We run and repair our own machining cells, and rent them to parts makers by the hour.
We need a floor-mounted six-axis arm that loads blanks into lathes and mills and takes them out again.

1. Volume: 1,500 arms a year. The maker is a general machine builder with its own machining, sheet-metal, assembly and finishing shops, and buys in castings, forgings, mouldings, gears and electronics.
2. Load: 16 kg at the tool face, its centre 150 mm ahead of the face and 120 mm off its axis, plus 10 kg of equipment on the arm.
3. Reach: 1,611 mm from the first axis to the wrist centre, all round the base with no blind sector.
4. Speed: at least 140°/s at base, shoulder and elbow, 280°/s at the first two wrist axes and 550°/s at the tool.
5. Repeatability: ±0.1 mm.
6. Tool face to ISO 9409-1-50-7-M6. Include an air gripper for blanks up to 2 kg, 5 to 28 mm and 50 to 65 mm wide.
7. Our floors have four M20 anchors on a 560 mm square. The fixed part must stay within 1,000 x 700 mm without plugs, and the whole within 350 kg.
8. Our cabinet supplies servo power from 400 V three-phase, and 24 V; air is 6 bar. All plugs go at the rear. Every axis must hold its position when power fails.
9. The arm works in coolant mist and chips, every shift.
10. If the control fails at full speed and load, the base, shoulder and elbow must stop without broken castings. Whatever gives way must be changeable on site.
11. Our fitters must be able to change any motor, or the whole wrist, within one shift, and find each axis's zero again without a measuring room.
12. Cost aim: 15,000 euros ex works, without cabinet.

**Design reasoning**

**What 16 kg at full stretch asks of each axis**

I number the axes A1 (base) to A6 (tool). The link lengths follow from the reach: 260 mm out to the shoulder, 680 mm to the elbow, then 670 mm along a forearm line set 35 mm below the elbow. 260 + 680 + √(670² + 35²) = 1,611 mm. The tool face lies 158 mm beyond the wrist centre.

The load weighs 157 N and the arm's equipment 98 N. I estimate the link arm at 22 kg, the arm with its motors at 45 kg and the wrist at 13 kg.

- A2: 157 x 1.66 + 98 x 0.65 + 216 x 0.34 + 441 x 0.68 + 128 x 1.35 = about 870 Nm.
- A3: 157 x 0.98 + 128 x 0.67 = about 240 Nm. The arm itself nearly balances about the elbow.
- A4 and A5: 157 x √(0.308² + 0.12²) = 52 Nm, plus a little for the hand.
- A6: 157 x 0.12 = 19 Nm.

**Where the weight and the cables go**

| Choice | Taken | Alternative, and why it loses |
|---|---|---|
| Wrist motors | Behind the elbow, driving three nested shafts | In the wrist, 10.5 kg moves 0.9 m forward. That adds 93 Nm, and A3 would hold about 330 of its 410 Nm |
| Gravity at A2 | No balancer | A spring balancer adds joints to maintain, and 870 Nm is already within the reducer's 1,100 Nm |
| Main links | Sand-cast aluminium | Steel plate of half the wall weighs 7.85 / (2 x 2.68) = 1.5 times as much. Die-casting tools cannot draw the hollow, undercut rooms, and would burden the cost aim |
| A1 end stop | A rocker that tips to either side | A fixed peg loses at least the width of the 32 mm dog, about 7°, and leaves a blind sector |
| A1 cables | A loop round the reducer's pedestal | A hollow centre needs an offset motor and another gear stage. Here the motor stands on the axis |

**Six drives from three motor sizes**

| Axis | Motor | Ratio | Rated / peak, Nm | Holding load, Nm |
|---|---|---|---|---|
| A1 | 2.8 kW | 124.4 | 1,100 / 2,200 | none |
| A2 | 2.8 kW | 125.4 | 1,100 / 2,200 | 870 |
| A3 | 1.4 kW | 125.4 | 410 / 900 | 240 |
| A4 | 0.6 kW | 75 | 99 / 200 | 52 |
| A5 | 0.6 kW | 41 | 64 / 130 | 52 |
| A6 | 0.6 kW | 24 | 38 / 70 | 19 |

A1 and A2 take the same types of motor and reducer, and the wrist uses three equal motors, so fewer types are bought and stocked. Each motor has a holding brake and a resolver. The cycloidal reducers of A1 to A3 contain preloaded angular-contact bearings that carry the links, so the link arm needs support on one side only.

**Three shafts through one forearm**

The outer shaft drives A4's hollow strain-wave unit, the middle one A5 and the inner one A6. Belts drive the outer two; the third motor is coupled straight to the inner shaft. Bevel pairs turn the corners in the wrist, and a 15 mm belt carries A6 past the tilt axis. At its motor's rating the first pulley carries up to 1.9 Nm, a pull of 95 N at 19.9 mm radius.

Shims in steps of 0.02 mm set the bevels. Their backlash is 0.85 arcmin at A6, or 0.03 mm at the load's 120 mm offset.

**Stopping a runaway**

Estimated inertia about A1, with the rotor, is 169 kg m². At 156°/s (2.72 rad/s) that is 169 x 2.72² / 2 = about 625 J. The rocker lands on polyurethane blocks rated 630 J, and the column turns ±187° before it meets them. A3's blocks are rated 130 J, the estimated energy of the loaded forearm.

A2 has the hardest case: an estimated 530 J on blocks of 72 x 32 x 45 mm. The A1 motor leaves no room for a larger rear block. These are meant to crush to about half their height once, and are then replaced. They have no energy rating yet, and need one from their maker. All castings are ordered in temper T6, which yields at 165 MPa. As cast, the alloy yields at about half of that, well under the 148 MPa estimated in A2's lugs.

**Keeping coolant out and hoses alive**

All reducers have lip seals, and those of A1 to A3 also O-rings; the cable housing has a gasketed lid and a sealed cable entry. The column's tub and the base's trough drain outward.

From the shoulder a 43 mm conduit runs to the arm with 1,375 mm free between its clamps, so its whole length takes up the elbow's turn. Two 26 mm hoses carry air and signals. A rotary feed-through takes both across A6, so that axis twists no hose.

A burst tube must not drop the blank, so a spring in the gripper presses each jaw shut with 150 N. With a friction of 0.1, my estimate for wet metal, that holds 2 x 0.1 x 150 = 30 N, and a 2 kg blank at rest weighs 20 N. In a swing of A1 at 156°/s, with the blank 1.85 m out, the turn adds 2 x 2.72² x 1.85 = 27 N, and both together pull with √(20² + 27²) = 34 N. A tube that bursts in full swing can therefore still cost the blank, so the operating manual has the arm run only behind a guard that stops a thrown one. A piloted check valve on the closing port, its pilot teed off the opening tube beside it, would keep the air in. The model lacks it so far. The jaws shut when the air is off, so the repair manual has hands kept out of them, and a held blank levered free.

**How the pieces are made**

| Pieces | Material | Process, and what it asks |
|---|---|---|
| Base, column, link arm, arm housing, wrist body, tilting housing, belt cover | aluminium A356-T6 | Sand cast, heat-treated and milled: about 1 to 3° of draft, 3 mm stock on most milled faces, openings for the cores |
| Wrist root, collar and cap, nose ring, column hub, shaft quill | aluminium 6061-T6 | Turned, then drilled |
| Pulleys, fingers | aluminium 7075-T6 | Pulleys turned and grooved; fingers milled |
| Pinions, bevel gears | case-hardening steel 16MnCr5 | Pinions hobbed, bevels milled; hardened, bores ground. Pinion keyways end in run-out grooves |
| Shafts, tool flange | alloy steel 42CrMo4 | Turned; shaft seats ground |
| Trailing stop; stop dog; trunnion, bearing cartridge | steel C45 | Cut from plate; milled; turned |
| Floor plate, cable housing | mild steel S235 | Cut from plate; laser-cut, with side trays and front bent |
| Hose guides, valve plate | aluminium 5052-H32 | Laser-cut and bent |
| Shims | stainless steel 304 | Laser-cut from strip |

Motors, reducers, bearings, belts, seals, buffers, valve and gripper are bought.

**Building it, and taking it apart again**

The base goes on its floor plate, then the A1 reducer, column, A2 reducer and link arm follow. The arm is hung on with its reducer. The wrist is built and shimmed on a bench with all its shafts. The belts behind the elbow, the wrist motors, harness and housing covers come last.

The wrist leaves as one unit. Eight M6 screws hold it, and its shafts slide out of two pulleys and a coupling. The pulleys' set screws are reached through a window. Every motor comes off with four screws, and takes its brake with it. The repair manual therefore has the load taken off, and the link arm, forearm or hand hung in a sling, before the motor that holds it up is unscrewed. A gauge cartridge and a notch give each axis its zero.

**Check against the brief**

| Need | Verdict |
|---|---|
| 1 Volume | To be tested: foundry output |
| 2 Load | Met for the holding torque of A2, A3, A4 and A6, by the table of drives. Not shown for A5: its 64 Nm leave 12 for the hand, whose moment must be worked out. Castings and bearings to be tested |
| 3 Reach, full circle | Met: 1,611 mm, ±185° |
| 4 Speed | To be tested. The design speeds are 156, 330 and 615°/s, but A1 then needs 3,235 rpm from a motor whose rated power and torque meet at 2,430. A2 and A4 also run above that point. Even the 140°/s asked needs about 2,900 rpm, so the maker must confirm the motors' torque at speed, or supply faster windings |
| 5 Repeatability | To be tested; there are no encoders on the outputs. A6's bevels and gearbox alone can have 0.85 + 1 arcmin of play, or 0.065 mm at the load's offset |
| 6 Tool face, gripper | Met: seven M6 and one 6 mm pin hole on a 50 mm circle; fingers open 4 to 32 mm, or 45 to 73 turned round. Grip on a 2 kg blank, with air and at rest on the spring alone, to be tested; in full swing the spring alone can lose it, hence point 4 below |
| 7 Floor, mass | Met: anchors on 560 mm; 870 x 620 mm of the 1,000 x 700; 235 + 60 + 5 = 300 kg of the 350, for robot, floor plate, and valve box with tool |
| 8 Supply, plugs, holding | Met for supply and plugs: one rear panel. Every motor has a brake; holding torque to be tested |
| 9 Coolant | To be tested, once the socket panel, housing floor and front, window cover, motor plate and belt cover get seals, which aren't drawn |
| 10 Runaway | Missed. With the arm folded right back, the wrist can meet the column. A1's blocks have only 5 J in hand, which a motor still driving at its peak 2,200 Nm uses up in 5 / 2,200 rad, or 0.13°, and A3's have none. A2's lugs are estimated at 148 MPa against a yield of 165, before that push. The rest is to be tested |
| 11 Repair | To be tested for time |
| 12 Cost | Not costed; a sum against the 15,000 euros is due before release. Sand castings, shared drives and no balancer serve it |

Also open:

- A5's thin pads are meant for its drive torque at teaching speed, not a full-speed runaway. Its peak 130 Nm at 0.111 m press on their 314 mm² with 3.7 MPa, to be checked with their maker. A runaway needs thicker pads, or the buyer's word that it may cost a wrist.
- The thin hoses bend tighter than is usual at the ends of travel and are wearing parts. The conduit's life also shortens there. Routes or lengths must change until all keep their makers' bend radius.

None of these is done yet in the model below, and all four hold up its release:

1. With the arm folded right back, the wrist can reach the column within A3's buffer stroke, and a speed limit fails with the controller. A3's folding stop must act earlier, by an angle to be worked out with the stronger block of point 2 crushed; this costs some fold.
2. Give A1 and A3 blocks rated well above their estimated energies plus the work of a motor that still drives at its peak. They may need more room in the base and link arm.
3. Thicken A2's lugs, and have its blocks rated, for a blow still to be worked out with its motor driving too. Keep the rear lug clear of the A1 motor.
4. Add the check valve to the gripper, with a way to vent the trapped air by hand before repairs.

design.py (build123d, millimetres) builds the pieces and their assembly, and ends with product, the parts list, where each made piece names the folder of its shop programs. Its other words: bodies: what moves as one, the first standing still; joins: how the copies of a body hold; joints: a tree, each at 0 in the pose drawn; couples: gears, screws, belts and cables; followers: pushed along until they touch; order: each copy with the way it comes from, and how far; show: about six seconds of the product at work; stands: false if it is held, hung or bolted down; mounted: what a wall, door or bench holds; pushed: stays until it is moved on; yearly: how many are made in a year; spec: the ratings, loads, sizes and flows of such a product; drives: what moves each axis; tools: tool points with their payload; harnesses: wires and cables with their ends, holds and runs, cut to length. Part 1 of 5:

FILE: design.py
"""Six-axis machine-tending arm for 16 kg and 1611 mm of reach, with its valve box, hoses and gripper."""

import math
from contextlib import contextmanager
from dataclasses import dataclass
from functools import cache

from build123d import *


X, Y, Z = Vector(1, 0, 0), Vector(0, 1, 0), Vector(0, 0, 1)
ON_FACE = (Align.CENTER, Align.CENTER, Align.MIN)
STOCK, DRAFT, PRINT = 3, 2, 40  # machining stock, draft and length of core prints on the castings

# ISO 261 coarse pitches, ISO 273 clearance holes, ISO 4762 heads and their keys
PITCH = {3: 0.5, 4: 0.7, 5: 0.8, 6: 1, 8: 1.25, 10: 1.5, 12: 1.75, 20: 2.5}
CLEARANCE = {3: 3.4, 4: 4.5, 5: 5.5, 6: 6.6, 8: 9, 10: 11, 12: 13.5, 20: 22}
HEAD = {3: 5.5, 4: 7, 5: 8.5, 6: 10, 8: 13, 10: 16, 12: 18}
HEX_KEY = {3: 2.5, 4: 3, 5: 4, 6: 5, 8: 6, 10: 8, 12: 10}


def polar(radius, angle):
    return radius * math.cos(math.radians(angle)), radius * math.sin(math.radians(angle))


def ring(radius, count, start=0):
    return [polar(radius, start + 360 * k / count) for k in range(count)]


def grid(xs, ys):
    return [(x, y) for x in xs for y in ys]


def face(origin, normal, x_dir=None):
    """A working face; its normal points out of the metal."""
    normal = Vector(normal).normalized()
    across = Vector(x_dir) if x_dir is not None else Y if abs(normal.X) > 0.9 else X
    return Plane(origin, across - normal * across.dot(normal), normal)


def raised(angle):
    """The direction in the arm's plane that lies so far above +X."""
    x, z = polar(1, angle)
    return Vector(x, 0, z)


def lean(height, angle=DRAFT):
    return height * math.tan(math.radians(angle))


def play(d):
    """Clearance of a pilot in a milled bore. It comes off a made pilot, and goes on the bore for a bought one."""
    return 0.1 if d > 80 else 0.06


def bore_for(pilot):
    return pilot + play(pilot)


def pilot_radius(bore):
    return (bore - play(bore)) / 2


def sleeve(bore, outside, start, end):
    return [(bore / 2, start), (outside / 2, start), (outside / 2, end), (bore / 2, end)]


def stepped(start, *steps):
    """The outline of turned steps (diameter, end), from start onward."""
    ends = [start, *(end for _, end in steps)]
    return [(d / 2, z) for (d, end), before in zip(steps, ends) for z in (before, end)]


def tap_drill(size):
    return {8: 6.8, 12: 10.2}.get(size, size - PITCH[size])


# ---------------------------------------------------------------- kinds of machined feature


@dataclass
class Seat:
    """A milled round face or recess. cored: the opening already there; lead: the chamfer at the mouth of a fit; island: what a groove leaves standing."""

    name: str
    face: Plane
    d: float
    depth: float = 0
    cored: float = 0
    stock: float = 0
    lead: float = 0
    island: float = 0

    def cut(self):
        r = self.d / 2
        mouth = [(r, -self.lead), (r + self.lead, 0)] if self.lead else [(r, self.stock)]
        with Locations(self.face):
            add(spun([(self.island / 2, -self.depth), (r, -self.depth), *mouth, (self.island / 2, mouth[-1][1])]), mode=Mode.SUBTRACT)


@dataclass
class Pocket:
    """A milled pad, window or key seat with round corners."""

    name: str
    face: Plane
    length: float
    width: float
    depth: float = 0
    stock: float = 0
    corner: float = 11

    def cut(self):
        with BuildSketch(self.face.offset(-self.depth)) as outline:
            if self.width <= 2 * self.corner:
                SlotOverall(self.length, self.width)
            else:
                RectangleRounded(self.length, self.width, self.corner)
        extrude(outline.sketch, self.depth + self.stock, mode=Mode.SUBTRACT)


@dataclass
class Holes:
    """A pattern of drilled, tapped or reamed holes. sunk: diameter and depth of a counterbore; bored: the depth of the tap drill, where it is not the usual one."""

    name: str
    face: Plane
    points: list
    d: float
    depth: float
    kind: str = "drill"
    through: bool = False
    sunk: tuple = ()
    stock: float = 0
    bored: float = 0

    @property
    def pilot(self):
        return tap_drill(self.d) if self.kind == "tap" else self.d - 0.2 if self.kind == "ream" else self.d

    @property
    def pilot_depth(self):
        if self.through or self.kind == "drill":
            return self.depth
        return self.bored or self.depth + (3 * PITCH[self.d] if self.kind == "tap" else 0.5)

    def cut(self):
        r, pilot = self.d / 2, self.pilot / 2
        outline = [(0, self.stock), (r, self.stock), (r, -self.depth)]
        if self.sunk:
            outline[1:2] = [(self.sunk[0] / 2, self.stock), (self.sunk[0] / 2, -self.sunk[1]), (r, -self.sunk[1])]
        if self.pilot_depth > self.depth:
            outline += [(pilot, -self.depth), (pilot, -self.pilot_depth)]
        point = 0 if self.through else pilot * math.tan(math.radians(20))
        with Locations(*self.places()):
            add(spun(outline + [(0, -self.pilot_depth - point)]), mode=Mode.SUBTRACT)

    def places(self, lift=0):
        return [self.face.location * Pos(x, y, lift) for x, y in self.points]


@dataclass
class Keyway:
    """A broached keyway on the +X side of a bore along Z."""

    width: float
    reach: float
    start: float
    end: float

    def cut(self):
        block((0, self.reach), (-self.width / 2, self.width / 2), (self.start, self.end), mode=Mode.SUBTRACT)


@dataclass
class Groove:
    """A groove turned inside a bore along Z."""

    d: float
    start: float
    end: float

    def cut(self):
        stud((0, 0, self.start), Z, self.d, self.end - self.start, Mode.SUBTRACT)


@dataclass
class Notch:
    """A 90 degree mastering notch along its face's X axis. The axis stands at its MASTERING angle when the gauge pin is deepest in it."""

    name: str
    face: Plane
    length: float
    depth: float = 2
    stock: float = 1

    def cut(self):
        reach = self.depth + self.stock
        with BuildPart() as vee:
            for way in (1, -1):
                with BuildSketch(face(X * way * self.length / 2, X * way, Y * way)) as flank:
                    Polygon((0, -self.depth), (0, self.stock), (-reach, self.stock), align=None)
                revolve(flank.sketch, Axis(X * way * self.length / 2, Z), 180)
                extrude(flank.sketch, self.length, dir=X * -way)
        with Locations(self.face):
            add(vee.part, mode=Mode.SUBTRACT)


# ---------------------------------------------------------------- kinds of drive part


@dataclass(frozen=True)
class Key:
    """DIN 6885 parallel key; seat: its depth in the shaft. The thin hollow shafts take the low form, in a smaller size than a solid shaft would."""

    width: float
    height: float
    length: float
    seat: float

    def seat_in(self, shaft_d, z):
        return Pocket("key seat", face((shaft_d / 2, 0, z), X, Z), self.length, self.width, self.seat, stock=0.5)

    def way_in(self, bore, start, end):
        return Keyway(self.width, bore / 2 + self.height - self.seat + 0.2, start, end)

    def on(self, shaft_d, z):
        return face((shaft_d / 2 - self.seat, 0, z), X, Z).location


@dataclass(frozen=True)
class Motor:
    """Servo motor, its flange on z = 0 and its shaft toward -Z. ends: of stator, brake and resolver; sockets: (y, z) on the +X side;
    slide: how far slots in the flange let it move each way along Y."""

    square: float
    ends: tuple
    flange: float
    spigot: float
    bolt_circle: float
    bolt: int
    shaft: float
    shaft_length: float
    key: Key
    socket_d: float
    sockets: tuple
    mouth: tuple
    slide: float = 0

    @property
    def bolts(self):
        return ring(self.bolt_circle / 2, 4, 45)

    def socket(self, k):
        """The middle of the mouth of the power (0) or resolver (1) socket."""
        return Vector(self.square / 2 + 0.75 * self.socket_d, *self.sockets[k]) + Vector(self.mouth) * self.socket_d


@dataclass(frozen=True)
class Reducer:
    """Gear unit with its own output bearing and lip seal; the output's face lies on z = 0 and the unit toward +Z.
    bolts: radius, count and size in the case's flange; taps: radius, count, size and depth in the output."""

    output: float
    nose: float
    body: float
    flange: float
    flange_z: tuple
    pilot: float
    length: float
    bolts: tuple
    taps: tuple
    bore: float
    module: float = 0

    @property
    def case_ring(self):
        return ring(*self.bolts[:2], 180 / self.bolts[1])

    @property
    def output_ring(self):
        return ring(*self.taps[:2], 180 / self.taps[1])

    @property
    def grip(self):
        return self.flange_z[1] - self.flange_z[0]

    @property
    def crank_radius(self):
        return self.module * (PINION_TEETH + CRANK_TEETH) / 2

    @property
    def pin_ring(self):
        return self.crank_radius + self.module * (CRANK_TEETH / 2 + 1) + 0.5


@dataclass(frozen=True)
class Mitre:
    """Straight bevel gear for shafts at right angles; the apex is the origin and the hub ends at z = -back."""

    module: float
    teeth: int
    width: float
    bore: float
    hub: float
    nose: float
    back: float
    key: Key

    @property
    def fitted_bore(self):
        return self.bore - PRESS

    @property
    def cone(self):
        return self.module * self.teeth / math.sqrt(2)


@dataclass(frozen=True)
class Pulley:
    """HTD 5M pulley; its teeth stand on z = 0, over a flange and a hub that ends at z = -back. set_screw: in the "hub" or in a "groove";
    belt: the belt's width; recess: diameter and depth of the seat for a belt washer."""

    teeth: int
    bore: float
    hub: float
    back: float
    key: Key
    set_screw: str = ""
    belt: float = 9
    recess: tuple = ()

    @property
    def width(self):
        return self.belt + 1

    @property
    def rim(self):
        return round(self.tip + 2)

    @property
    def tip(self):
        return round(self.teeth * BELT_PITCH / math.pi - 2 * BELT_CORD, 2) / 2


# ---------------------------------------------------------------- axes

SHOULDER_OUT, SHOULDER_UP = 260, 675
LINK_LENGTH, ELBOW_DROP, FOREARM_LENGTH, HAND_LENGTH = 680, 35, 670, 158
POSE = {"A1": 93, "A2": -107, "A3": 120.4, "A4": 87, "A5": -65, "A6": 13}
RANGE = {"A1": (-185, 185), "A2": (-155, 35), "A3": (-130, 154), "A4": (-350, 350), "A5": (-130, 130), "A6": (-350, 350)}
MASTERING = {"A1": 0, "A2": -90, "A3": 90, "A4": 0, "A5": 0, "A6": 0}  # where each gauge pin finds its notch
SPEED = {"A1": 156, "A2": 156, "A3": 156, "A4": 330, "A5": 330, "A6": 615}
LOAD_CENTRE = (-120, 0, 150)
OVERRUN, A3_OVERRUN = 2, 1  # degrees from a software limit to its buffer; the folding arm must stop before its wrist meets the shoulder
PRESS, SLIP = 0.01, -0.02  # on a shaft's diameter
CENTRE = [(0, 0)]

# ---------------------------------------------------------------- bought drives

KEY_3, KEY_4, KEY_5, KEY_5_LOW = Key(3, 3, 10, 1.8), Key(4, 4, 10, 2.5), Key(5, 5, 20, 3), Key(5, 3, 12, 1.9)
KEY_6, KEY_8 = Key(6, 6, 28, 3.5), Key(8, 7, 32, 4)
MAIN_MOTOR = Motor(126, (175, 228, 250), 12, 110, 145, 8, 24, 50, KEY_8, 26, ((0, 140), (0, 208)), (0, -1, 0))
ELBOW_MOTOR = Motor(96, (125, 170, 190), 10, 80, 100, 6, 19, 40, KEY_6, 26, ((0, 105), (0, 150)), (0, 1, 0))
WRIST_MOTOR = Motor(70, (128, 172, 200), 8, 60, 75, 5, 14, 30, KEY_5, 20, ((-14, 156), (14, 156)), (0, 0, -1), 2.5)
SPIGOT_HEIGHT, MOTOR_CORNER = 3, 0.22

# The reducers' sizes behind their screw rings are catalogue sizes
MAIN_GEAR = Reducer(176, 6, 200, 264, (22, 42), 200, 74, (118, 18, 10), (70, 12, 12, 22), 40, 1.25)
ELBOW_GEAR = Reducer(136, 5, 156, 190, (18, 32), 156, 58, (87, 16, 8), (50, 9, 10, 18), 24, 0.8)
A4_GEAR = Reducer(100, 4, 124, 149, (20, 30), 104, 55, (68.5, 16, 6), (40, 8, 6, 12), 46)
A5_GEAR = Reducer(60, 3, 66, 84, (9, 27), 60, 42, (37.5, 8, 4), (25, 12, 4, 9), 16)
A6_GEAR = Reducer(56, 3, 68, 90, (17, 23), 56, 36, (40, 8, 4), (23, 8, 4, 9), 14)
PINION_TEETH, CRANK_TEETH, RING_PINS, CRANK_WIDTH, BACKLASH = 18, 56, 40, 12, 0.06
O_RING_CORD, O_RING_GROOVE, O_RING_AT = 3, (4, 2.35), 12  # the groove's width and depth, and its place behind a main reducer's flange
O_RINGS = {MAIN_GEAR: (195, 80), ELBOW_GEAR: (151, 56)}  # bores of the rings on the pilot and in the output's face
# One block for each end of A3 stops the loaded forearm from full speed, and is changed after a crash. It is bonded between a steel foot
# and a steel striker plate, which spreads the push of the arm's lug over the whole block
A3_BUFFER, A3_BUFFER_FOOT, A3_BUFFER_STRIKER, A3_BUFFER_JOULES = (84, 30, 58), 6, 8, 130
# The blocks of A1 are built the same way, and stop the loaded arm at full reach and speed. Neither size can yet take the push of a motor that still drives
A1_BUFFER, A1_BUFFER_FOOT, A1_BUFFER_STRIKER, A1_BUFFER_JOULES = (80, 64, 114), 6, 8, 630
# The blocks of A2 are crushed to about half their height in a crash, and are then changed
BUFFER_BLOCK, BUFFER_SCREWS, BUFFER_GRIP = (72, 32, 45), grid((-20, 20), (0,)), 4
# From a gauge cartridge's seat to the tip of its sprung pin
GAUGE_REACH, GAUGE_THREAD = {"A1": 20, "A2": 48, "A3": 112, "A4": 20, "A5": 20, "A6": 16}, 8


def gauge_hole(place, metal):
    """The cartridge's thread, and the way for its pin through so much metal."""
    return Holes("gauge cartridge", place, CENTRE, GAUGE_THREAD, 10, "tap", through=metal <= 10, stock=1, bored=metal + 1)


def guide_taps(pad):
    """The threads of a hose guide whose screws stand on the pad's middle."""
    return Holes("hose guide", face(pad.origin - pad.x_dir * GUIDE_HOLES[0][0], pad.z_dir, pad.x_dir), GUIDE_HOLES, 5, 10, "tap")


# ---------------------------------------------------------------- floor plate and base

PLATE_SIZE, PLATE_THICK, ANCHOR_AT, ANCHOR_HOLE = 620, 20, 280, 22
FOOT_SIZE, FOOT_THICK, FOOT_CORNER = 524, 22, 50  # the foot runs on under the trough, and the pedestal stands on the floor plate
FOOT_BOLTS, FOOT_PINS = grid((-220, 220), (-220, 220)), [(170, 235), (170, -235)]
HEAVY_WASHER = (21, 50, 6)  # under each foot bolt, whose tip stays 3 above the floor
BASE_RADIUS, BASE_TOP, BASE_WALL, BASE_DRAFT = 258, 398, 10, 1.2
A1_FACE = 405
PEDESTAL_TOP, PEDESTAL_RADIUS, PEDESTAL_WALL = A1_FACE - MAIN_GEAR.flange_z[1], 143, 20
SUMP, SUMP_FLOOR, FEEDING_PAD = A1_FACE - MAIN_GEAR.length - 3, 17, 26
NECK_FACE, NECK_WIDTH, NECK_ROOM, NECK_WINDOW, TROUGH = -305, 316, 252, (210, 220, 30), 198
HOUSING_SCREWS = grid((-138, 138), (110, 240, 370))
# A hatch on the far side opens the trough, where the harness's loop is laid, inspected and changed
HATCH_PAD, HATCH_Z, HATCH_SIZE, HATCH_COVER, HATCH_SCREWS = 260, 195, (130, 260, 30), (166, 296, 2.5), grid((-75, 75), (-130, 0, 130))
HATCH_FACE = face((0, HATCH_PAD - lean(HATCH_Z + STOCK, BASE_DRAFT), HATCH_Z), (0, 1, lean(1, BASE_DRAFT)), -X)

# The trailing stop is a rocker in front of the base. The column's dog tips it over, and meets it again OVERRUN beyond either limit,
# when one wing lies on its buffer
DOG_ANGLE, DOG_REACH, DOG_SEAT = 180, 292, 420.5
DOG_FOOT, DOG_FINGER, DOG_SCREWS = (88, 60, 10), (32, 40, 58), grid((-30, 30), (-16,))
DOG_WAY, DOG_WAY_DEPTH = (DOG_REACH - DOG_FINGER[1] - 1.5, DOG_REACH + 4), 28
DOG_FACE = face((*polar(DOG_REACH - DOG_FOOT[1] / 2, DOG_ANGLE), DOG_SEAT + DOG_FOOT[2]), -Z, (*polar(1, DOG_ANGLE + 90), 0))
DOG_HOLES = Holes("screws", face((0, 0, 0), -Z, -X), DOG_SCREWS, CLEARANCE[10], DOG_FOOT[2], through=True)
PAWL_X, PAWL_THICK, PAWL_ARM, PAWL_HEAD, PAWL_WING, PAWL_PIVOT, PAWL_PIN = 263, 20, 300, 60, 140, 100, (20, 70)
PAWL_RISE, PAWL_PIN_FIT = FOOT_THICK + A1_BUFFER[2] - PAWL_PIVOT, 0.04
PAWL_FACE = face((PAWL_X, 0, PAWL_PIVOT), X, Z)
PAWL_PAST = RANGE["A1"][1] + OVERRUN - DOG_ANGLE
PAWL_OFFSET = lean(PAWL_X + PAWL_THICK, PAWL_PAST) + DOG_FINGER[0] / 2 / math.cos(math.radians(PAWL_PAST))
PAWL_SWING = math.degrees(math.asin(PAWL_OFFSET / math.hypot(PAWL_ARM, PAWL_HEAD / 2)) + math.atan2(PAWL_HEAD / 2, PAWL_ARM))
PAWL_BORE = Holes("pivot", Plane.XY.offset(PAWL_THICK), CENTRE, PAWL_PIN[0] + 0.5, PAWL_THICK, through=True)
PAWL_PAD, PAWL_EAR, PAWL_BOSS, TONGUE_REACH, TONGUE_WIDTH = 260, (286, 308), 64, 310, 380
A1_BUFFER_FACES = [face((PAWL_X + PAWL_THICK / 2, side * PAWL_WING, FOOT_THICK), Z, Y) for side in (1, -1)]

DRAIN_ANGLE, DRAIN_RADII, DRAIN_RIB = -75, (136.3, 262), 44
BASE_EARTH_Z, GUTTER_RADIUS, GUTTER_SIZE = 300, 170, (22, 5)  # the trough drains into a gutter in the sole, which opens on both sides
A1_GAUGE_AT = (245, 200)


def drain_face(radius):
    """A drain pipe goes straight through the base's wall to the plug in the pedestal."""
    return face((*polar(radius, DRAIN_ANGLE), SUMP + 2.5), (*polar(1, DRAIN_ANGLE), 0))


PLATE_CUTS = [
    Holes("foot bolts", face((0, 0, PLATE_THICK), Z), FOOT_BOLTS, 20, PLATE_THICK, "tap", through=True),
    Holes("locating pins", face((0, 0, PLATE_THICK), Z), FOOT_PINS, 12, 14, "ream"),
]
BASE_CUTS = [
    Seat("sole", face((0, 0, 0), -Z), 716, cored=2 * (PEDESTAL_RADIUS - PEDESTAL_WALL), stock=STOCK + 1),
    *(Pocket("gutter outlet", face((0, side * (GUTTER_RADIUS + 52), 0), -Z, Y), 108, *GUTTER_SIZE, stock=STOCK + 1) for side in (1, -1)),
    # One pin locates the base; the other only clocks it, in a slot
    Holes("locating pin", face(FOOT_PINS[0], -Z), CENTRE, 12, 17, "ream"),
    Pocket("pin slot", face(FOOT_PINS[1], -Z, Y), 16, bore_for(12), depth=17, stock=STOCK + 1),
    Seat("rim", face((0, 0, BASE_TOP), Z), 690, cored=480, stock=STOCK + 1),
    Seat("stop dog way", face((0, 0, BASE_TOP), Z), 2 * DOG_WAY[1], DOG_WAY_DEPTH, island=2 * DOG_WAY[0]),
    Notch("mastering notch", face((*polar(*A1_GAUGE_AT), BASE_TOP), Z, (*polar(1, A1_GAUGE_AT[1]), 0)), 16),
    Seat("reducer face", face((0, 0, PEDESTAL_TOP), Z), 2 * PEDESTAL_RADIUS, cored=138, stock=STOCK + 1),
    Seat("reducer pilot", face((0, 0, PEDESTAL_TOP), Z), bore_for(MAIN_GEAR.pilot), PEDESTAL_TOP - SUMP, cored=138, lead=1),
    A1_CASE_TAPS := Holes("reducer screws", face((0, 0, PEDESTAL_TOP), Z), MAIN_GEAR.case_ring, 10, 23, "tap"),
    FOOT_HOLES := Holes("foot bolts", face((0, 0, FOOT_THICK), Z), FOOT_BOLTS, 22, FOOT_THICK, through=True),
    Pocket("gate edge", face((TONGUE_REACH + 9.5, 0, 0), -Z, Y), TONGUE_WIDTH, 21, depth=FOOT_THICK + 1, stock=STOCK + 1),
    DRAIN_HOLES := Holes("trough drains", face((0, 0, FOOT_THICK), Z), ring(GUTTER_RADIUS, 8, 22.5), 6, FOOT_THICK, through=True),
    NECK_TAPS := Holes("housing screws", face((NECK_FACE, 0, 0), -X, -Y), HOUSING_SCREWS, 6, 14, "tap"),
    PAWL_PIN_HOLE := Holes("stop pivot", PAWL_FACE.offset(PAWL_EAR[1] - PAWL_X), CENTRE, PAWL_PIN[0], PAWL_PIN[1] + 2, "ream", through=True),
    *(A1_BUFFER_TAPS := [Holes("buffer screws", place, BUFFER_SCREWS, 6, 14, "tap") for place in A1_BUFFER_FACES]),
    HATCH_TAPS := Holes("hatch screws", HATCH_FACE, HATCH_SCREWS, 5, 9, "tap"),
    BASE_CLAMP_TAP := Holes("cable clamp", face((*polar(TROUGH, 60), FOOT_THICK + 8), Z, (*polar(1, 150), 0)), CENTRE, 6, 12, "tap"),
    Holes("oil way", drain_face(DRAIN_RADII[0]), CENTRE, 6, 40),
    BASE_PLUG_TAP := Holes("oil drain", drain_face(DRAIN_RADII[0]), CENTRE, 10, 12, "tap", stock=1),
    DRAIN_ACCESS := Holes("drain access", drain_face(DRAIN_RADII[1]), CENTRE, 22, BASE_WALL + 14, through=True, stock=1),
    BASE_EARTH := Holes("earth stud", face((NECK_FACE, 0, BASE_EARTH_Z), -X, -Z), CENTRE, 5, 12, "tap", through=True),
]

# ---------------------------------------------------------------- cable housing

SHEET, LIP, PANEL_THICK, PRESS_NUT_HOLE = 2.5, 24, 6, 7
HOUSING_LENGTH, HOUSING_WIDTH, HOUSING_Z = 217, 304, (32, 448)
HOUSING_FRONT = NECK_FACE - SHEET
HOUSING_MID, HOUSING_HEIGHT = (HOUSING_FRONT - HOUSING_LENGTH / 2, 0, sum(HOUSING_Z) / 2), HOUSING_Z[1] - HOUSING_Z[0]
LID_SCREWS = grid((-78, 78), (-138, 138))
PANEL_SCREWS = grid((-138, 138), (-180, -60, 60, 180))
GASKET_THICK, GASKET_SQUEEZE, GASKET_WIDTH, GASKET_CORNER = 2, 0.5, 24, 3
GASKET_SPANS = (-HOUSING_LENGTH / 2 - PANEL_THICK, HOUSING_LENGTH / 2 + SHEET), (-HOUSING_WIDTH / 2, HOUSING_WIDTH / 2)
FRONT_EAR = (48, 44)  # reach and height of the cheeks under the lid's horns; the stop dog passes in front of them
ENTRY_Z, ENTRY_SIZE, ENTRY_WINDOW, ENTRY_SCREWS = 110, (128, 72, 16), (88, 48), grid((-55, 55), (-24, 24))
ENTRY_HOLES = Holes("cable entry", face((0, ENTRY_Z, SHEET), Z), ENTRY_SCREWS, PRESS_NUT_HOLE, SHEET, through=True)
LID_X, LID_WIDTH, LID_ARC, LID_NOTCH = (-542, -212), 326, 300, 125  # the notch ends 5 short of the front wall
MOTOR_SOCKET_AT, DATA_SOCKET_AT, IO_SOCKET_AT, AIR_SOCKET_AT, EARTH_AT = (0, -130), (95, -30), (-95, -130), (95, -130), (-60, -180)
EARTH_COLLAR, EARTH_THREAD, LOCK_WASHER = 4, 10, (5.3, 10, 0.6)
MOTOR_SOCKET_WINDOW, MOTOR_SOCKET_SCREWS = (84, 36), grid((-51.5, 51.5), (-16, 16))  # size 16 B panel housing
ROUND_SOCKET_SCREWS = grid((-12, 12), (-12, 12))  # M23 flange socket
BOARD_SIZE, BOARD_THICK, BOARD_HOLES, BOARD_AT, BOARD_LIFT = (180, 110), 1.6, grid((-85, 0, 85), (-50,)) + grid((-85, 0, 85), (50,)), (0, 70), 10
BOARD_SOCKETS = grid((-74, -47.5, -21, 5.5, 32, 58.5, 80), (-38,))  # six resolvers and the controller
SHIELD_SIZE, SHIELD_AT, SHIELD_LIFT = (188, 82, 24), 17, 18
SHIELD_SCREWS = [(x, y - SHIELD_AT) for x, y in BOARD_HOLES[3:]]
LIP_HOLE = HOUSING_WIDTH / 2 - HOUSING_SCREWS[-1][0]
SIDE_CUTS = [
    *(Holes("lid and floor screws", face((0, way * HOUSING_HEIGHT / 2, LIP_HOLE), Y * way), [(x, 0) for x, _ in LID_SCREWS[::2]], PRESS_NUT_HOLE, SHEET, through=True) for way in (1, -1)),
    Holes("panel screws", face((-HOUSING_LENGTH / 2, 0, LIP_HOLE), -X), [(z, 0) for _, z in PANEL_SCREWS[:4]], PRESS_NUT_HOLE, SHEET, through=True),
    # A straight driver reaches the neck screws through the rear lip
    *(Holes(name, face((way * HOUSING_LENGTH / 2, 0, LIP_HOLE), X * way), [(z - HOUSING_MID[2], 0) for _, z in HOUSING_SCREWS[:3]], d, SHEET, through=True)
      for name, way, d in (("neck screws", 1, 7), ("driver holes", -1, 10))),
]
PANEL_CUTS = [Holes(name, Plane.XY.offset(PANEL_THICK), [(x + u, y + v) for x, y in places for u, v in pattern], size, PANEL_THICK, "tap", through=True)
              for name, places, pattern, size in (("motor socket", [MOTOR_SOCKET_AT], MOTOR_SOCKET_SCREWS, 4), ("earth", [EARTH_AT], CENTRE, 5),
                                                  ("round sockets", [DATA_SOCKET_AT, IO_SOCKET_AT], ROUND_SOCKET_SCREWS, 3), ("board", [BOARD_AT], BOARD_HOLES, 3))]

# ---------------------------------------------------------------- rotating column

SKIRT_RADIUS, SKIRT_RIM, SKIRT_SLOPE = 266, (409, 418), 1.1
PINION_REACH = 72  # from a main motor's flange to the middle of its reducer
HUB_TOP, HUB_FLANGE, HUB_FLANGE_Z, HUB_PILOT = A1_FACE + PINION_REACH - MAIN_GEAR.length / 2, 266, (405, 417), 200
HUB_SCREWS = ring(120, 16, 11.25)
A2_FACE = -47
A2_SEAT, A2_MOTOR_FACE = A2_FACE + MAIN_GEAR.flange_z[1], A2_FACE + MAIN_GEAR.length / 2 + PINION_REACH
DRUM_RADIUS, DRUM_END, DRUM_RECESS = 148, 80, 100
SHOULDER = Vector(SHOULDER_OUT, 0, SHOULDER_UP)
COLUMN_WALL, TUB_RIM = 11, ((-125, 497), (45, 592))
# height, rear, front, x of the widest place, right, left, fullness at the rear and at the front
COLUMN_ROWS = [
    (415, -156, 260, 5, -166, 166, 0.55, 0.55),
    (440, -134, 258, 5, -139, 139, 0.55, 0.5),
    (475, -126, 274, 5, -127, 127, 0.55, 0.44),
    (520, -124, 326, 5, -124, 124, 0.55, 0.4),
    (570, -123, 372, 5, -120, 122, 0.55, 0.36),
    (620, -122, 390, 5, -110, 119, 0.55, 0.33),
    (670, -121, 388, 5, -96, 115, 0.55, 0.28),
    (720, -120, 366, 5, -82, 110, 0.55, 0.22),
]
A2_STOP_RADIUS, A2_STOP_Y, A2_HORN_WIDTH, A2_HORN_TOP = 154, -50, 52, -14
A2_STOPS = [(-RANGE["A2"][1] - OVERRUN, 1), (-RANGE["A2"][0] + OVERRUN, -1)]


def stop_face(centre, radius, y, gap, angle, way, slope=DRAFT):
    """The face that meets the link arm's horn at that angle, with the buffer between them; gap: from the middle of the horn."""
    normal = raised(angle + 90 * way)
    return face(centre + raised(angle) * radius + Y * y - normal * gap, normal - Y * lean(1, slope), Y)


def on_skirt(radius, angle, side, heading):
    """A place on the skirt's upper (1) or lower (-1) face; both fall away from the parting."""
    (x, y), slope = polar(radius, angle), lean(1, SKIRT_SLOPE)
    return face((x, y, SKIRT_RIM[side > 0] + side * slope * (SKIRT_RADIUS - abs(y))), (0, math.copysign(slope, y), side), (*polar(1, heading), 0))


A2_STOP_FACES = [stop_face(SHOULDER, A2_STOP_RADIUS, A2_STOP_Y, A2_HORN_WIDTH / 2 + BUFFER_BLOCK[2], *stop, slope=0) for stop in A2_STOPS]
# Plans of the front and rear lugs, outward and backward from the middle of the buffer's foot; the rear one clears the A1 motor,
# and runs into the drum and the tub's walls along its whole length
A2_LUGS = [[(18, -STOCK), (18, 14), (-8, 62), (-40, 62), (-32, -STOCK)], [(16, -STOCK), (16, 2), (-12, 66), (-140, 66), (-32, -STOCK)]]
A2_GEAR_FACE, A2_MOTOR_SEAT = face(SHOULDER + Y * A2_SEAT, -Y), face(SHOULDER + Y * A2_MOTOR_FACE, Y, raised(200))
PINION_HUB, PINION_WAY = 38, 42
PINION_SEAL = (PINION_HUB, 50, 7)
COLUMN_CUTS = [
    Seat("hub face", face((0, 0, HUB_FLANGE_Z[1]), -Z), HUB_FLANGE + 4, cored=196, stock=21),
    Seat("hub pilot", face((0, 0, HUB_FLANGE_Z[1]), -Z), HUB_PILOT, 34, cored=192, lead=1),
    HUB_TAPS := Holes("hub screws", face((0, 0, HUB_FLANGE_Z[1]), -Z), HUB_SCREWS, 8, 16, "tap"),
    Seat("reducer face", A2_GEAR_FACE, MAIN_GEAR.flange + 4, cored=196, stock=STOCK + 1),
    Seat("reducer pilot", A2_GEAR_FACE, bore_for(MAIN_GEAR.pilot), 35, cored=192, lead=1),
    A2_CASE_TAPS := Holes("reducer screws", A2_GEAR_FACE, MAIN_GEAR.case_ring, 10, 23, "tap"),
    Seat("motor face", A2_MOTOR_SEAT, 176, stock=STOCK + 1),
    Seat("motor spigot", A2_MOTOR_SEAT, bore_for(MAIN_MOTOR.spigot), 4, lead=0.5),
    Seat("seal", A2_MOTOR_SEAT.offset(-4), PINION_SEAL[1], 9, lead=1),
    Seat("pinion way", A2_MOTOR_SEAT.offset(-13), PINION_WAY, 10),
    Holes("motor screws", A2_MOTOR_SEAT, MAIN_MOTOR.bolts, 8, 15, "tap"),
    *(Pocket("buffer seat", face(stop.origin + stop.z_dir * 65 + Y * (A2_HORN_TOP - A2_STOP_Y), -Y, stop.z_dir), 130, 56, depth=2, stock=82) for stop in A2_STOP_FACES),
    *(A2_BUFFER_TAPS := [Holes("buffer screws", stop, BUFFER_SCREWS, 6, 14, "tap") for stop in A2_STOP_FACES]),
    Pocket("dog seat", face((*polar(DOG_REACH - DOG_FOOT[1] / 2, DOG_ANGLE), DOG_SEAT), Z, DOG_FACE.x_dir), DOG_FOOT[0] + 8, DOG_FOOT[1] + 8, stock=STOCK),
    Pocket("dog notch", face((*polar(DOG_REACH - DOG_FINGER[1] / 2, DOG_ANGLE), DOG_SEAT - 17.5), -Z, DOG_FACE.x_dir), DOG_FINGER[0] + 0.2, DOG_FINGER[1] + 14, depth=21, corner=6.5),
    DOG_TAPS := Holes("stop dog", face(DOG_FACE.origin - Z * DOG_FOOT[2], Z, -DOG_FACE.x_dir), DOG_SCREWS, 10, 17, "tap", through=True),
    # The tub round the A1 motor and the pocket in front of it drain outward at their floors
    *(Holes("tub drain", face((*polar(radius, angle), z), (*polar(1, angle), 0)), CENTRE, 8, depth, through=True)
      for radius, angle, z, depth in ((140, 135, 444, 42), (140, 225, 444, 42), (258, 12, 426.5, 32))),
]
COLUMN_CLAMPS = [Holes("cable clamp", on_skirt(*place), CENTRE, 6, 20, "tap", through=True, stock=1)
                 for place in ((TROUGH, 44, -1, 134), (200, 126, 1, 216), (190, 243, 1, 333), (198, 177, 1, 259))]
CABLE_SLOT, CABLE_SLOT_AT = (150, 60), (208, 92)
COLUMN_EARTH = Holes("earth stud", on_skirt(246, 140, 1, 20), CENTRE, 5, 14, "tap", through=True, stock=1)
COLUMN_PLUGS = [Holes("oil plug", face(SHOULDER + raised(angle) * (DRUM_RADIUS - 1.2) + Y * 35, raised(angle)), CENTRE, 10, 12, "tap", stock=1) for angle in (118, -20)]
COLUMN_OIL_WAYS = [Holes("oil way", plug.face, CENTRE, 6, 60) for plug in COLUMN_PLUGS]
GAUGE_LUG_ANGLE, GAUGE_LUG_TOP, GAUGE_LUG_BACK, A2_GAUGE_RADIUS = 84, 172, 36, 159
A1_GAUGE = gauge_hole(on_skirt(*A1_GAUGE_AT, 1, 0), 20)
A2_GAUGE = gauge_hole(face(SHOULDER + raised(GAUGE_LUG_ANGLE) * A2_GAUGE_RADIUS + Y * GAUGE_LUG_BACK, Y), GAUGE_LUG_BACK + 5)
TUB_TAP = Holes("accessory thread", face((-33, -120, 510), (*polar(1, 252), 0)), CENTRE, 6, COLUMN_WALL + 2, "tap", through=True, stock=1)
COLUMN_CUTS += [COLUMN_EARTH, TUB_TAP, *COLUMN_CLAMPS, *COLUMN_OIL_WAYS, *COLUMN_PLUGS, A1_GAUGE, A2_GAUGE]

MOTOR_RING_CORD, MOTOR_RING_GROOVE = 2, (2.8, 1.5)  # an O-ring round the A1 motor's spigot keeps water from its shaft
HUB_PROFILE = [(PINION_WAY / 2, A1_FACE), (MAIN_GEAR.output / 2, A1_FACE), (MAIN_GEAR.output / 2, A1_FACE - 4), (100, A1_FACE - 4), (100, HUB_FLANGE_Z[0]),
               (HUB_FLANGE / 2, HUB_FLANGE_Z[0]), (HUB_FLANGE / 2, HUB_FLANGE_Z[1]), (pilot_radius(HUB_PILOT), HUB_FLANGE_Z[1]), (pilot_radius(HUB_PILOT), HUB_TOP),
               *stepped(HUB_TOP, (MAIN_MOTOR.spigot + 2 * MOTOR_RING_GROOVE[0], HUB_TOP - MOTOR_RING_GROOVE[1]), (MAIN_MOTOR.spigot, HUB_TOP - 4), (PINION_SEAL[1], HUB_TOP - 13)),
               (PINION_WAY / 2, HUB_TOP - 13)]
HUB_CUTS = [
    A1_OUTPUT_HOLES := Holes("reducer screws", face((0, 0, HUB_TOP), Z), MAIN_GEAR.output_ring, 13.5, HUB_TOP - A1_FACE, through=True, sunk=(20, 13)),
    A1_MOTOR_TAPS := Holes("motor screws", face((0, 0, HUB_TOP), Z, (*polar(1, 195), 0)), MAIN_MOTOR.bolts, 8, 16, "tap"),
    HUB_PLUG := Holes("oil filler", face((0, -88, HUB_TOP), Z), CENTRE, 10, 16, "tap"),
    HUB_OIL_WAY := Holes("oil way", face((0, -HUB_PILOT / 2, HUB_TOP - 18), -Y), CENTRE, 7, 82, through=True, stock=1),
    Holes("column screws", face((0, 0, HUB_FLANGE_Z[1]), Z), HUB_SCREWS, 9, HUB_FLANGE_Z[1] - HUB_FLANGE_Z[0], through=True),
]

# ---------------------------------------------------------------- link arm; depths run outward from the arm's middle plane

LINK_HUBS, LINK_WAIST, LINK_TAPER, LINK_WALL, LINK_EDGE = (107, 80), 7000, 11, 8, 9
LINK_INNER, LINK_PARTING = 98, 106
LINK_BACK = [(-125, 119), (-24, 129), (30, 148), (97, 180), (185, 202), (340, 210), (520, 210), (590, 203), (666, 172), (780, 122)]
LINK_SCOOPS = [((0, 87), (68, 55)), ((LINK_LENGTH, 61), (LINK_LENGTH - 48, 42))]
A3_FACE = -92
LINK_FLOORS = (68, 110)
LINK_CLAMP_X, LINK_PADS, GUIDE_HOLES = 100, ((186, 206), (534, 220)), grid((-22,), (-10, 10))
# The upper pad slopes, and throws the supply hose clear of the elbow
LINK_GUIDE_SLOPES, LINK_GUIDE_TURNS = (0, 22), (-7, -20)
LINK_PAD_FACES = [face((x, -depth, 0), (-lean(1, slope), -1, 0), raised(turn)) for (x, depth), slope, turn in zip(LINK_PADS, LINK_GUIDE_SLOPES, LINK_GUIDE_TURNS)]
LINK_REST = 227  # both pads are cast to this depth, so that the arm lies on them for milling
A3_STOP_RADIUS, A3_HORN_LENGTH, A3_HORN_WIDTH, A3_HORN_TOP = 138, A3_BUFFER[0], 24, -77
# The A3 buffers are screwed to the elbow horn's flanks. They lie in two bays of the inner wall, so that they pass the valve plate
A3_HORN_AT, BAY_CORNER, BAY_ROOM, BAY_RAMP = LINK_LENGTH - A3_STOP_RADIUS, 8.5, 3, 12
BAY_SIZE = (A3_BUFFER[0] + 2 * BAY_CORNER, A3_BUFFER[2] + 1, A3_BUFFER[1] + BAY_ROOM)
A3_BUFFER_FACES = [face((A3_HORN_AT, A3_HORN_TOP - A3_BUFFER[1] / 2, side * A3_HORN_WIDTH / 2), Z * side) for side in (1, -1)]
A3_GAUGE_RADIUS, A3_GAUGE_SEAT, A3_GAUGE_LUG = 138, 36, 52
A2_NOTCH_ANGLE = GAUGE_LUG_ANGLE + MASTERING["A2"]
LINK_CUTS = [
    Seat("shoulder hub", face((0, A2_FACE + 4, 0), Y), 216, stock=STOCK + 1),
    Seat("shoulder register", face((0, A2_FACE + 4, 0), Y), bore_for(MAIN_GEAR.output), 4, lead=0.5),
    Seat("elbow hub", face((LINK_LENGTH, A3_FACE + 3, 0), Y), 164, cored=110, stock=STOCK + 1),
    Seat("elbow register", face((LINK_LENGTH, A3_FACE + 3, 0), Y), bore_for(ELBOW_GEAR.output), 3, lead=0.5),
    Pocket("shoulder horn", face((A2_STOP_RADIUS, A2_HORN_TOP, 0), Y), 50, 66, stock=STOCK + 1),
    Notch("A2 mastering notch", face(raised(A2_NOTCH_ANGLE) * A2_GAUGE_RADIUS + Y * A2_HORN_TOP, Y, raised(A2_NOTCH_ANGLE)), 12),
    Pocket("elbow horn", face((A3_HORN_AT, A3_HORN_TOP, 0), Y), A3_HORN_LENGTH + 16, 50, stock=STOCK + 1),
    *(Pocket("buffer bay", face((A3_HORN_AT, A3_HORN_TOP, side * (A3_HORN_WIDTH + BAY_SIZE[1]) / 2), Y), *BAY_SIZE, corner=BAY_CORNER) for side in (1, -1)),
    *(A3_BUFFER_TAPS := [Holes("buffer screws", flank, BUFFER_SCREWS, 6, A3_HORN_WIDTH / 2, "tap") for flank in A3_BUFFER_FACES]),
    Notch("A3 mastering notch", face((LINK_LENGTH - A3_GAUGE_RADIUS, A3_HORN_TOP, 0), Y), 8),
    A2_OUTPUT_HOLES := Holes("shoulder screws", face((0, -LINK_FLOORS[0], 0), -Y), MAIN_GEAR.output_ring, 13.5, LINK_FLOORS[0] + A2_FACE, through=True, sunk=(20, 3), stock=1),
    A3_OUTPUT_HOLES := Holes("elbow screws", face((LINK_LENGTH, -LINK_FLOORS[1], 0), -Y), ELBOW_GEAR.output_ring, 11, LINK_FLOORS[1] + A3_FACE, through=True, sunk=(20, 3), stock=1),
    LINK_CLAMP_TAP := Holes("conduit clamp", face((LINK_CLAMP_X, -LINK_FLOORS[1], 0), -Y, -X), CENTRE, 6, 11, "tap"),
    LINK_FILLER := Holes("oil filler", face((LINK_LENGTH, -LINK_FLOORS[1], 0), -Y), CENTRE, 10, LINK_FLOORS[1] + A3_FACE, "tap", through=True),
    LINK_EARTH := Holes("earth stud", face((88, -LINK_FLOORS[1], -40), -Y), CENTRE, 5, 12, "tap", sunk=(16, 0), stock=1),
]
LINK_GUIDE_TAPS = [guide_taps(pad) for pad in LINK_PAD_FACES]
LINK_PLUG = Holes("drain plug", face(raised(213) * 104 - Y * 76, raised(213) + Y * lean(1)), CENTRE, 12, 20, "tap", through=True, stock=1)
LINK_HUB_PLUGS = [Holes("hub plug", face(raised(angle) * 103.5 - Y * 61, raised(angle) + Y * lean(1)), CENTRE, 10, 10, "tap", stock=1) for angle in (-86, -126)]
LINK_CUTS += [Pocket("guide pad", face(LINK_PAD_FACES[0].origin, -Y), 62, 62, stock=LINK_REST + 1 - LINK_PADS[0][1]), *LINK_GUIDE_TAPS, LINK_PLUG, *LINK_HUB_PLUGS]

# ---------------------------------------------------------------- arm housing

ARM_REAR, ARM_FRONT, ARM_WALL, ARM_TOP, FOREARM_D = -126, 425, 7, 122, 110
# x, bottom, top, height of the widest place, right, left, fullness below and above
ARM_ROWS = [
    (-135, -174, 106, -35, -48, 48, 0.93, 0.97),
    (-75, -170, 113, -35, -53, 53, 0.88, 0.97),
    (-10, -140, 116, -35, -57, 57, 0.75, 0.95),
    (50, -110, 110, -35, -58, 58, 0.62, 0.88),
    (110, -95, 58, -35, -57, 57, 0.56, 0.66),
    (170, -91, 26, -35, -56, 56, 0.55, 0.56),
    (215, -89, 19, -35, -54, 54, 0.55, 0.55),
]
ARM_BELL = [(53.5, 312), (55.5, 338), (63, 368), (73.5, 400), (75.5, ARM_FRONT + 6)]
ELBOW_RADIUS, A3_SEAT, A3_MOTOR_FACE = 104, A3_FACE + ELBOW_GEAR.flange_z[1], 70
BULKHEAD, BELT_ROOM = (-84, -70), (250, 76)
A4_CENTRES, A5_CENTRES, MOTOR_PLATE_THICK, SPACER_THICK = 86.8, 87.5, 10, 24
MOTOR_PLATE_SCREWS = grid((-86, 86), (-42.5, 42.5)) + grid((-130, 130), (-14, 14))
# Through a window in the left side both belts are put on and plucked, and the shaft pulleys' set screws are reached
WINDOW_FACE, WINDOW_SIZE, WINDOW_COVER, WINDOW_SCREWS = face((-104, 55, -ELBOW_DROP), Y, Z), (134, 31, 13), (164, 42, 2.5), grid((-74, 74), (0,))
SHAFT_BEARING_BORE, SHAFT_WAY = 47 - SLIP, 52  # the outer shaft's bearing floats in the bulkhead, and comes out with the wrist
ROOT_SPIGOT, ELBOW_SEAL = 116, (20, 30, 5)
VALVE_PLATE_SCREWS = grid((-80, 25), (-34,)) + grid((-62, 7), (-34,))
LOAD_PAD_X, LOAD_PAD_LENGTH = -30, 190
ELBOW_DRAIN = (20, 71)  # the elbow is drained with the arm turned over
FOREARM_PAD, FOREARM_LUG, FOREARM_GUIDE_SLOPE, FOREARM_GUIDE_TURN = (224, -14, 31), (328, 34), 20, -22
FOREARM_PAD_FACE = face(FOREARM_PAD, raised(90 - FOREARM_GUIDE_SLOPE))
ARM_CLAMP_FACE = face((64, 62, 78), Y, raised(162))
A3_STOPS = [(RANGE["A3"][1] + A3_OVERRUN - 180, -1), (RANGE["A3"][0] - A3_OVERRUN + 180, 1)]
A3_STOP_FACES = [stop_face(Vector(), A3_STOP_RADIUS, A3_HORN_TOP, A3_HORN_WIDTH / 2 + A3_BUFFER[2], *stop) for stop in A3_STOPS]

A3_LUG_FLANK, A3_LUG_WEB = (172, 100), (56, 32)  # the radii between which the lug meets the buffers, and the web that ties it to the elbow's drum
A3_GEAR_FACE, A3_MOTOR_SEAT = face((0, A3_SEAT, 0), -Y), face((0, A3_MOTOR_FACE, 0), Y, -Z)
ARM_REAR_FACE, ARM_FRONT_FACE = face((ARM_REAR, 0, -ELBOW_DROP), -X, Z), face((ARM_FRONT, 0, -ELBOW_DROP), X, Z)
ARM_CUTS = [
    Seat("reducer face", A3_GEAR_FACE, ELBOW_GEAR.flange + 4, cored=140, stock=STOCK + 1),
    Seat("reducer pilot", A3_GEAR_FACE, bore_for(ELBOW_GEAR.pilot), 24, cored=146, lead=1),
    Seat("reducer well", A3_GEAR_FACE.offset(-24), bore_for(ELBOW_GEAR.pilot), 4),
    Seat("seal", A3_GEAR_FACE.offset(-28), ELBOW_SEAL[1], 6, lead=0.5),
    Holes("pinion way", A3_GEAR_FACE.offset(-34), CENTRE, 23, 5, through=True),
    A3_CASE_TAPS := Holes("reducer screws", A3_GEAR_FACE, ELBOW_GEAR.case_ring, 8, 18.5, "tap"),
    Seat("motor face", A3_MOTOR_SEAT, 140, stock=STOCK + 1),
    Seat("motor spigot", A3_MOTOR_SEAT, bore_for(ELBOW_MOTOR.spigot), 4, lead=0.5),
    Seat("hub way", A3_MOTOR_SEAT.offset(-4), 40, 20),
    Holes("motor screws", A3_MOTOR_SEAT, ELBOW_MOTOR.bolts, 6, 12, "tap"),
    Pocket("rear face", ARM_REAR_FACE, 320, 130, stock=10, corner=41),
    Seat("bulkhead", ARM_REAR_FACE.offset(ARM_REAR - BULKHEAD[0]), 74, cored=30, stock=STOCK + 1),
    Seat("shaft bearing", ARM_REAR_FACE.offset(ARM_REAR - BULKHEAD[0]), SHAFT_BEARING_BORE, BULKHEAD[1] - BULKHEAD[0], cored=30),
    Pocket("window face", WINDOW_FACE, WINDOW_COVER[0] + 16, WINDOW_COVER[1] + 12, stock=STOCK + 1),
    WINDOW_TAPS := Holes("window screws", WINDOW_FACE, WINDOW_SCREWS, 5, 9, "tap"),
    MOTOR_PLATE_TAPS := Holes("motor plate screws", ARM_REAR_FACE, MOTOR_PLATE_SCREWS, 5, 14, "tap"),
    Seat("wrist face", ARM_FRONT_FACE, 160, cored=100, stock=8),
    Seat("wrist register", ARM_FRONT_FACE, ROOT_SPIGOT, 6, cored=100, lead=1),
    WRIST_TAPS := Holes("wrist screws", ARM_FRONT_FACE, A4_GEAR.case_ring[::2], 6, 17, "tap"),
    *(Pocket("load pad", face((LOAD_PAD_X, 47 * way, ARM_TOP + 11), Y * way), LOAD_PAD_LENGTH + 40, 22, depth=48) for way in (1, -1)),
    VALVE_PLATE_TAPS := Holes("load screws", face((0, 0, ARM_TOP), Z), VALVE_PLATE_SCREWS, 6, 11, "tap"),
    Pocket("guide pad", face(FOREARM_PAD_FACE.offset(11).origin - Y * 24, -Y, FOREARM_PAD_FACE.x_dir), 80, 22, depth=54),
    ARM_GUIDE_TAPS := guide_taps(Plane(FOREARM_PAD_FACE.location * Rot(0, 0, FOREARM_GUIDE_TURN))),
    Holes("conduit clamp", ARM_CLAMP_FACE, CENTRE, 6, 12, "tap", stock=1),
    Holes("oil way", face((ELBOW_DRAIN[0], A3_SEAT + 28, ELBOW_DRAIN[1]), -Y), CENTRE, 6, 34),
    Holes("oil way", face((ELBOW_DRAIN[0], 0, ARM_TOP), Z), CENTRE, 8, ARM_TOP - ELBOW_DRAIN[1] + 2),
    ARM_PLUG := Holes("oil drain", face((ELBOW_DRAIN[0], 0, ARM_TOP), Z), CENTRE, 10, 12, "tap"),
    ARM_EARTH := Holes("earth stud", face((45, 22, ARM_TOP), Z, Y), CENTRE, 5, 12, "tap"),
    A3_GAUGE := gauge_hole(face((0, A3_GAUGE_SEAT, -A3_GAUGE_RADIUS), Y), A3_GAUGE_SEAT + A3_GAUGE_LUG),
]

# ---------------------------------------------------------------- in-line wrist, measured from the point where its axes meet

A4_FACE, BODY_REAR = -170, -125
ROOT_REAR, ROOT_FRONT, ROOT_RADIUS = ARM_FRONT - FOREARM_LENGTH, A4_FACE - A4_GEAR.flange_z[1], 75.5
ROOT_PROFILE = [(A4_GEAR.pilot / 2, ROOT_REAR - 5), (pilot_radius(ROOT_SPIGOT), ROOT_REAR - 5), (pilot_radius(ROOT_SPIGOT), ROOT_REAR),
                (ROOT_RADIUS, ROOT_REAR), (ROOT_RADIUS, ROOT_REAR + 20), (A4_GEAR.flange / 2, ROOT_FRONT), (A4_GEAR.pilot / 2, ROOT_FRONT)]
ROOT_CUTS = [
    Holes("wrist screws", face((0, 0, ROOT_FRONT), Z), A4_GEAR.case_ring[::2], 6.6, ROOT_FRONT - ROOT_REAR, through=True),
    A4_CASE_TAPS := Holes("reducer screws", face((0, 0, ROOT_FRONT), Z), A4_GEAR.case_ring[1::2], 6, 17, "tap"),
]
# A bar on the root's left side holds the gauge cartridge of A4 over the collar
A4_GAUGE_AT, GAUGE_BAR, GAUGE_BAR_SCREWS = -162, ((-82, 9), 16, 10), grid((-76, -63), (0,))
GAUGE_BAR_FACE = face((0, -75, A4_GAUGE_AT), -Y, Z)
GAUGE_BAR_CUTS = [Holes("screws", Plane.XY.offset(GAUGE_BAR[2]), GAUGE_BAR_SCREWS, CLEARANCE[5], GAUGE_BAR[2], through=True), gauge_hole(Plane.XY.offset(GAUGE_BAR[2]), GAUGE_BAR[2])]
ROOT_SIDE_CUTS = [
    Pocket("gauge bar flat", GAUGE_BAR_FACE.shift_origin((0, GAUGE_BAR_FACE.origin.Y, ROOT_REAR + 16)), 56, 28, stock=1),
    GAUGE_BAR_TAPS := Holes("gauge bar screws", GAUGE_BAR_FACE, GAUGE_BAR_SCREWS, 5, 12, "tap"),
]
COLLAR_RADIUS, COLLAR_SPIGOT, COLLAR_BORE = 63.5, 98, 92
BODY_SCREW_ANGLE, BODY_SCREW_STEP = 34, 12
BODY_SCREWS = [polar(56, side + way * BODY_SCREW_ANGLE + k * BODY_SCREW_STEP) for side in (90, 270) for way in (-1, 1) for k in (-1, 0, 1)]
COLLAR_PROFILE = [(16, A4_FACE), (A4_GEAR.output / 2, A4_FACE), (A4_GEAR.output / 2, A4_FACE - 2), (COLLAR_RADIUS, A4_FACE - 2), (COLLAR_RADIUS, BODY_REAR),
                  (pilot_radius(COLLAR_SPIGOT), BODY_REAR), (pilot_radius(COLLAR_SPIGOT), BODY_REAR + 2.5), (COLLAR_BORE / 2, BODY_REAR + 2.5), (COLLAR_BORE / 2, A4_FACE + 10), (16, A4_FACE + 10)]
COLLAR_CUTS = [
    A4_OUTPUT_HOLES := Holes("reducer screws", face((0, 0, A4_FACE + 10), Z), A4_GEAR.output_ring, 6.6, 10, through=True),
    BODY_TAPS := Holes("body screws", face((0, 0, BODY_REAR), Z), BODY_SCREWS, 5, 16, "tap"),
    Notch("mastering notch", face((-COLLAR_RADIUS, 0, A4_GAUGE_AT), -X, Z), 8),
]
HEAD_RADIUS, HEAD_HALF, GEAR_ROOM, BODY_FLANGE, BODY_DRAFT = 54, 49, (42, 33), 7, 1.5
# x, half width, bottom, top, squareness below and above: a cone with hollow flanks, into which the tilting housing swings, swells into the round head
BODY_ROWS = [
    (-131, 63, -63, 63, 0, 0),
    (-120, 60, -62, 62, 0.05, 0.05),
    (-110, 53.5, -61.5, 60.5, 0.16, 0.16),
    (-100, 47.5, -60, 58, 0.26, 0.26),
    (-90, 43, -57, 55.5, 0.32, 0.34),
    (-80, 39.5, -53, 53.5, 0.37, 0.42),
    (-70, 36.5, -50, 51, 0.41, 0.51),
    (-60, 34.5, -49.5, 49.5, 0.45, 0.62),
    (-50, 34.5, -50.5, 50.5, 0.5, 0.77),
    (-40, 38.5, -51.5, 51.5, 0.56, 0.9),
    (-30, 45, -52, 52, 0.62, 0.96),
    (-20, 50, -52, 52, 0.65, 0.98),
    (-10, 53, -52, 52, 0.66, 0.98),
    (0, HEAD_RADIUS, -52, 52, 0.66, 0.98),
]
ROUND_CORNER = [(1, 0.33), (0.87, 0.63), (0.63, 0.87), (0.33, 1)]  # the inner poles of a quarter ellipse
SCREW_POCKET, SCREW_POCKET_FLOOR = (52, 40), 50
QUILL_PILOT, CARTRIDGE_PILOT, QUILL_SCREWS, CARTRIDGE_SCREWS = 47, 36, ring(29, 4, 45), ring(23, 4, 45)
BODY_REAR_FACE, NOSE_BEARING_AT = face((BODY_REAR, 0, 0), -X, Z), 35
A5_GAUGE_ANGLE, A5_GAUGE_Z = 45, 36  # the cartridge slants down through the top of the tilting housing's web
A5_GAUGE_FACE = face(Vector(HEAD_RADIUS, 0, A5_GAUGE_Z) + raised(A5_GAUGE_ANGLE) * GAUGE_REACH["A5"], raised(A5_GAUGE_ANGLE), Y)
A5_BUFFER_ANGLE = 62
A5_BUFFER_FACES = [face((-101, side * 46, 0), (*polar(1, side * A5_BUFFER_ANGLE), 0), Z) for side in (-1, 1)]
BODY_CUTS = [
    Seat("rear face", BODY_REAR_FACE, 136, cored=28, stock=7),
    Seat("collar register", BODY_REAR_FACE, COLLAR_SPIGOT, 3, cored=28, lead=0.5),
    Seat("quill bore", BODY_REAR_FACE.offset(-3), QUILL_PILOT, 90, cored=36, lead=0.5),
    Holes("quill screws", BODY_REAR_FACE.offset(-3), QUILL_SCREWS, 4, 9, "tap"),
    Seat("reducer face", face((0, 0, HEAD_HALF), Z), 124, cored=48, stock=STOCK + 1),
    Seat("reducer pilot", face((0, 0, HEAD_HALF), Z), bore_for(A5_GEAR.pilot), 18, cored=48, lead=0.5),
    A5_CASE_TAPS := Holes("reducer screws", face((0, 0, HEAD_HALF), Z), A5_GEAR.case_ring, 4, 9, "tap"),
    Seat("trunnion face", face((0, 0, -HEAD_HALF), -Z), 124, cored=26, stock=STOCK + 1),
    Seat("trunnion pilot", face((0, 0, -HEAD_HALF), -Z), CARTRIDGE_PILOT, 18, cored=26, lead=0.5),
    Holes("trunnion screws", face((0, 0, -HEAD_HALF), -Z), CARTRIDGE_SCREWS, 4, 10, "tap"),
    Seat("nose bearing", face((HEAD_RADIUS, 0, 0), X), 22 - PRESS, HEAD_RADIUS - NOSE_BEARING_AT, stock=1),
    Holes("shaft way", face((NOSE_BEARING_AT, 0, 0), X), CENTRE, 18, 5, through=True),
    *(Holes("buffer", place, CENTRE, 6, 10, "tap", sunk=(22, 0), stock=6) for place in A5_BUFFER_FACES),
    *(Pocket("screw pocket", face((BODY_REAR + BODY_FLANGE + SCREW_POCKET[0] / 2, *polar(SCREW_POCKET_FLOOR, angle)), (0, *polar(1, angle)), X), *SCREW_POCKET, depth=0.5, stock=14, corner=4.5)
      for angle in (side + way * BODY_SCREW_ANGLE for side in (0, 180) for way in (-1, 1))),
    Holes("collar screws", BODY_REAR_FACE, BODY_SCREWS, CLEARANCE[5], BODY_FLANGE + 0.5, through=True),
    Notch("mastering notch", face((HEAD_RADIUS - lean(A5_GAUGE_Z), 0, A5_GAUGE_Z - 2), X, Z), 6),
    HEAD_PLUG := Holes("grease plug", face((0, -HEAD_RADIUS, -12), -Y), CENTRE, 10, HEAD_RADIUS - GEAR_ROOM[0] + 1, "tap", through=True, sunk=(15, 5.5), stock=1),
]

FORK_RADIUS, FORK_GAP, FORK_TOP, FORK_BOTTOM, SECOND_SHAFT = 53.5, 50.5, 60, -62, 80
A6_FACE, CAP_PILOT = 145, 90
FORK_NOSE = A6_FACE - A6_GEAR.flange_z[1]
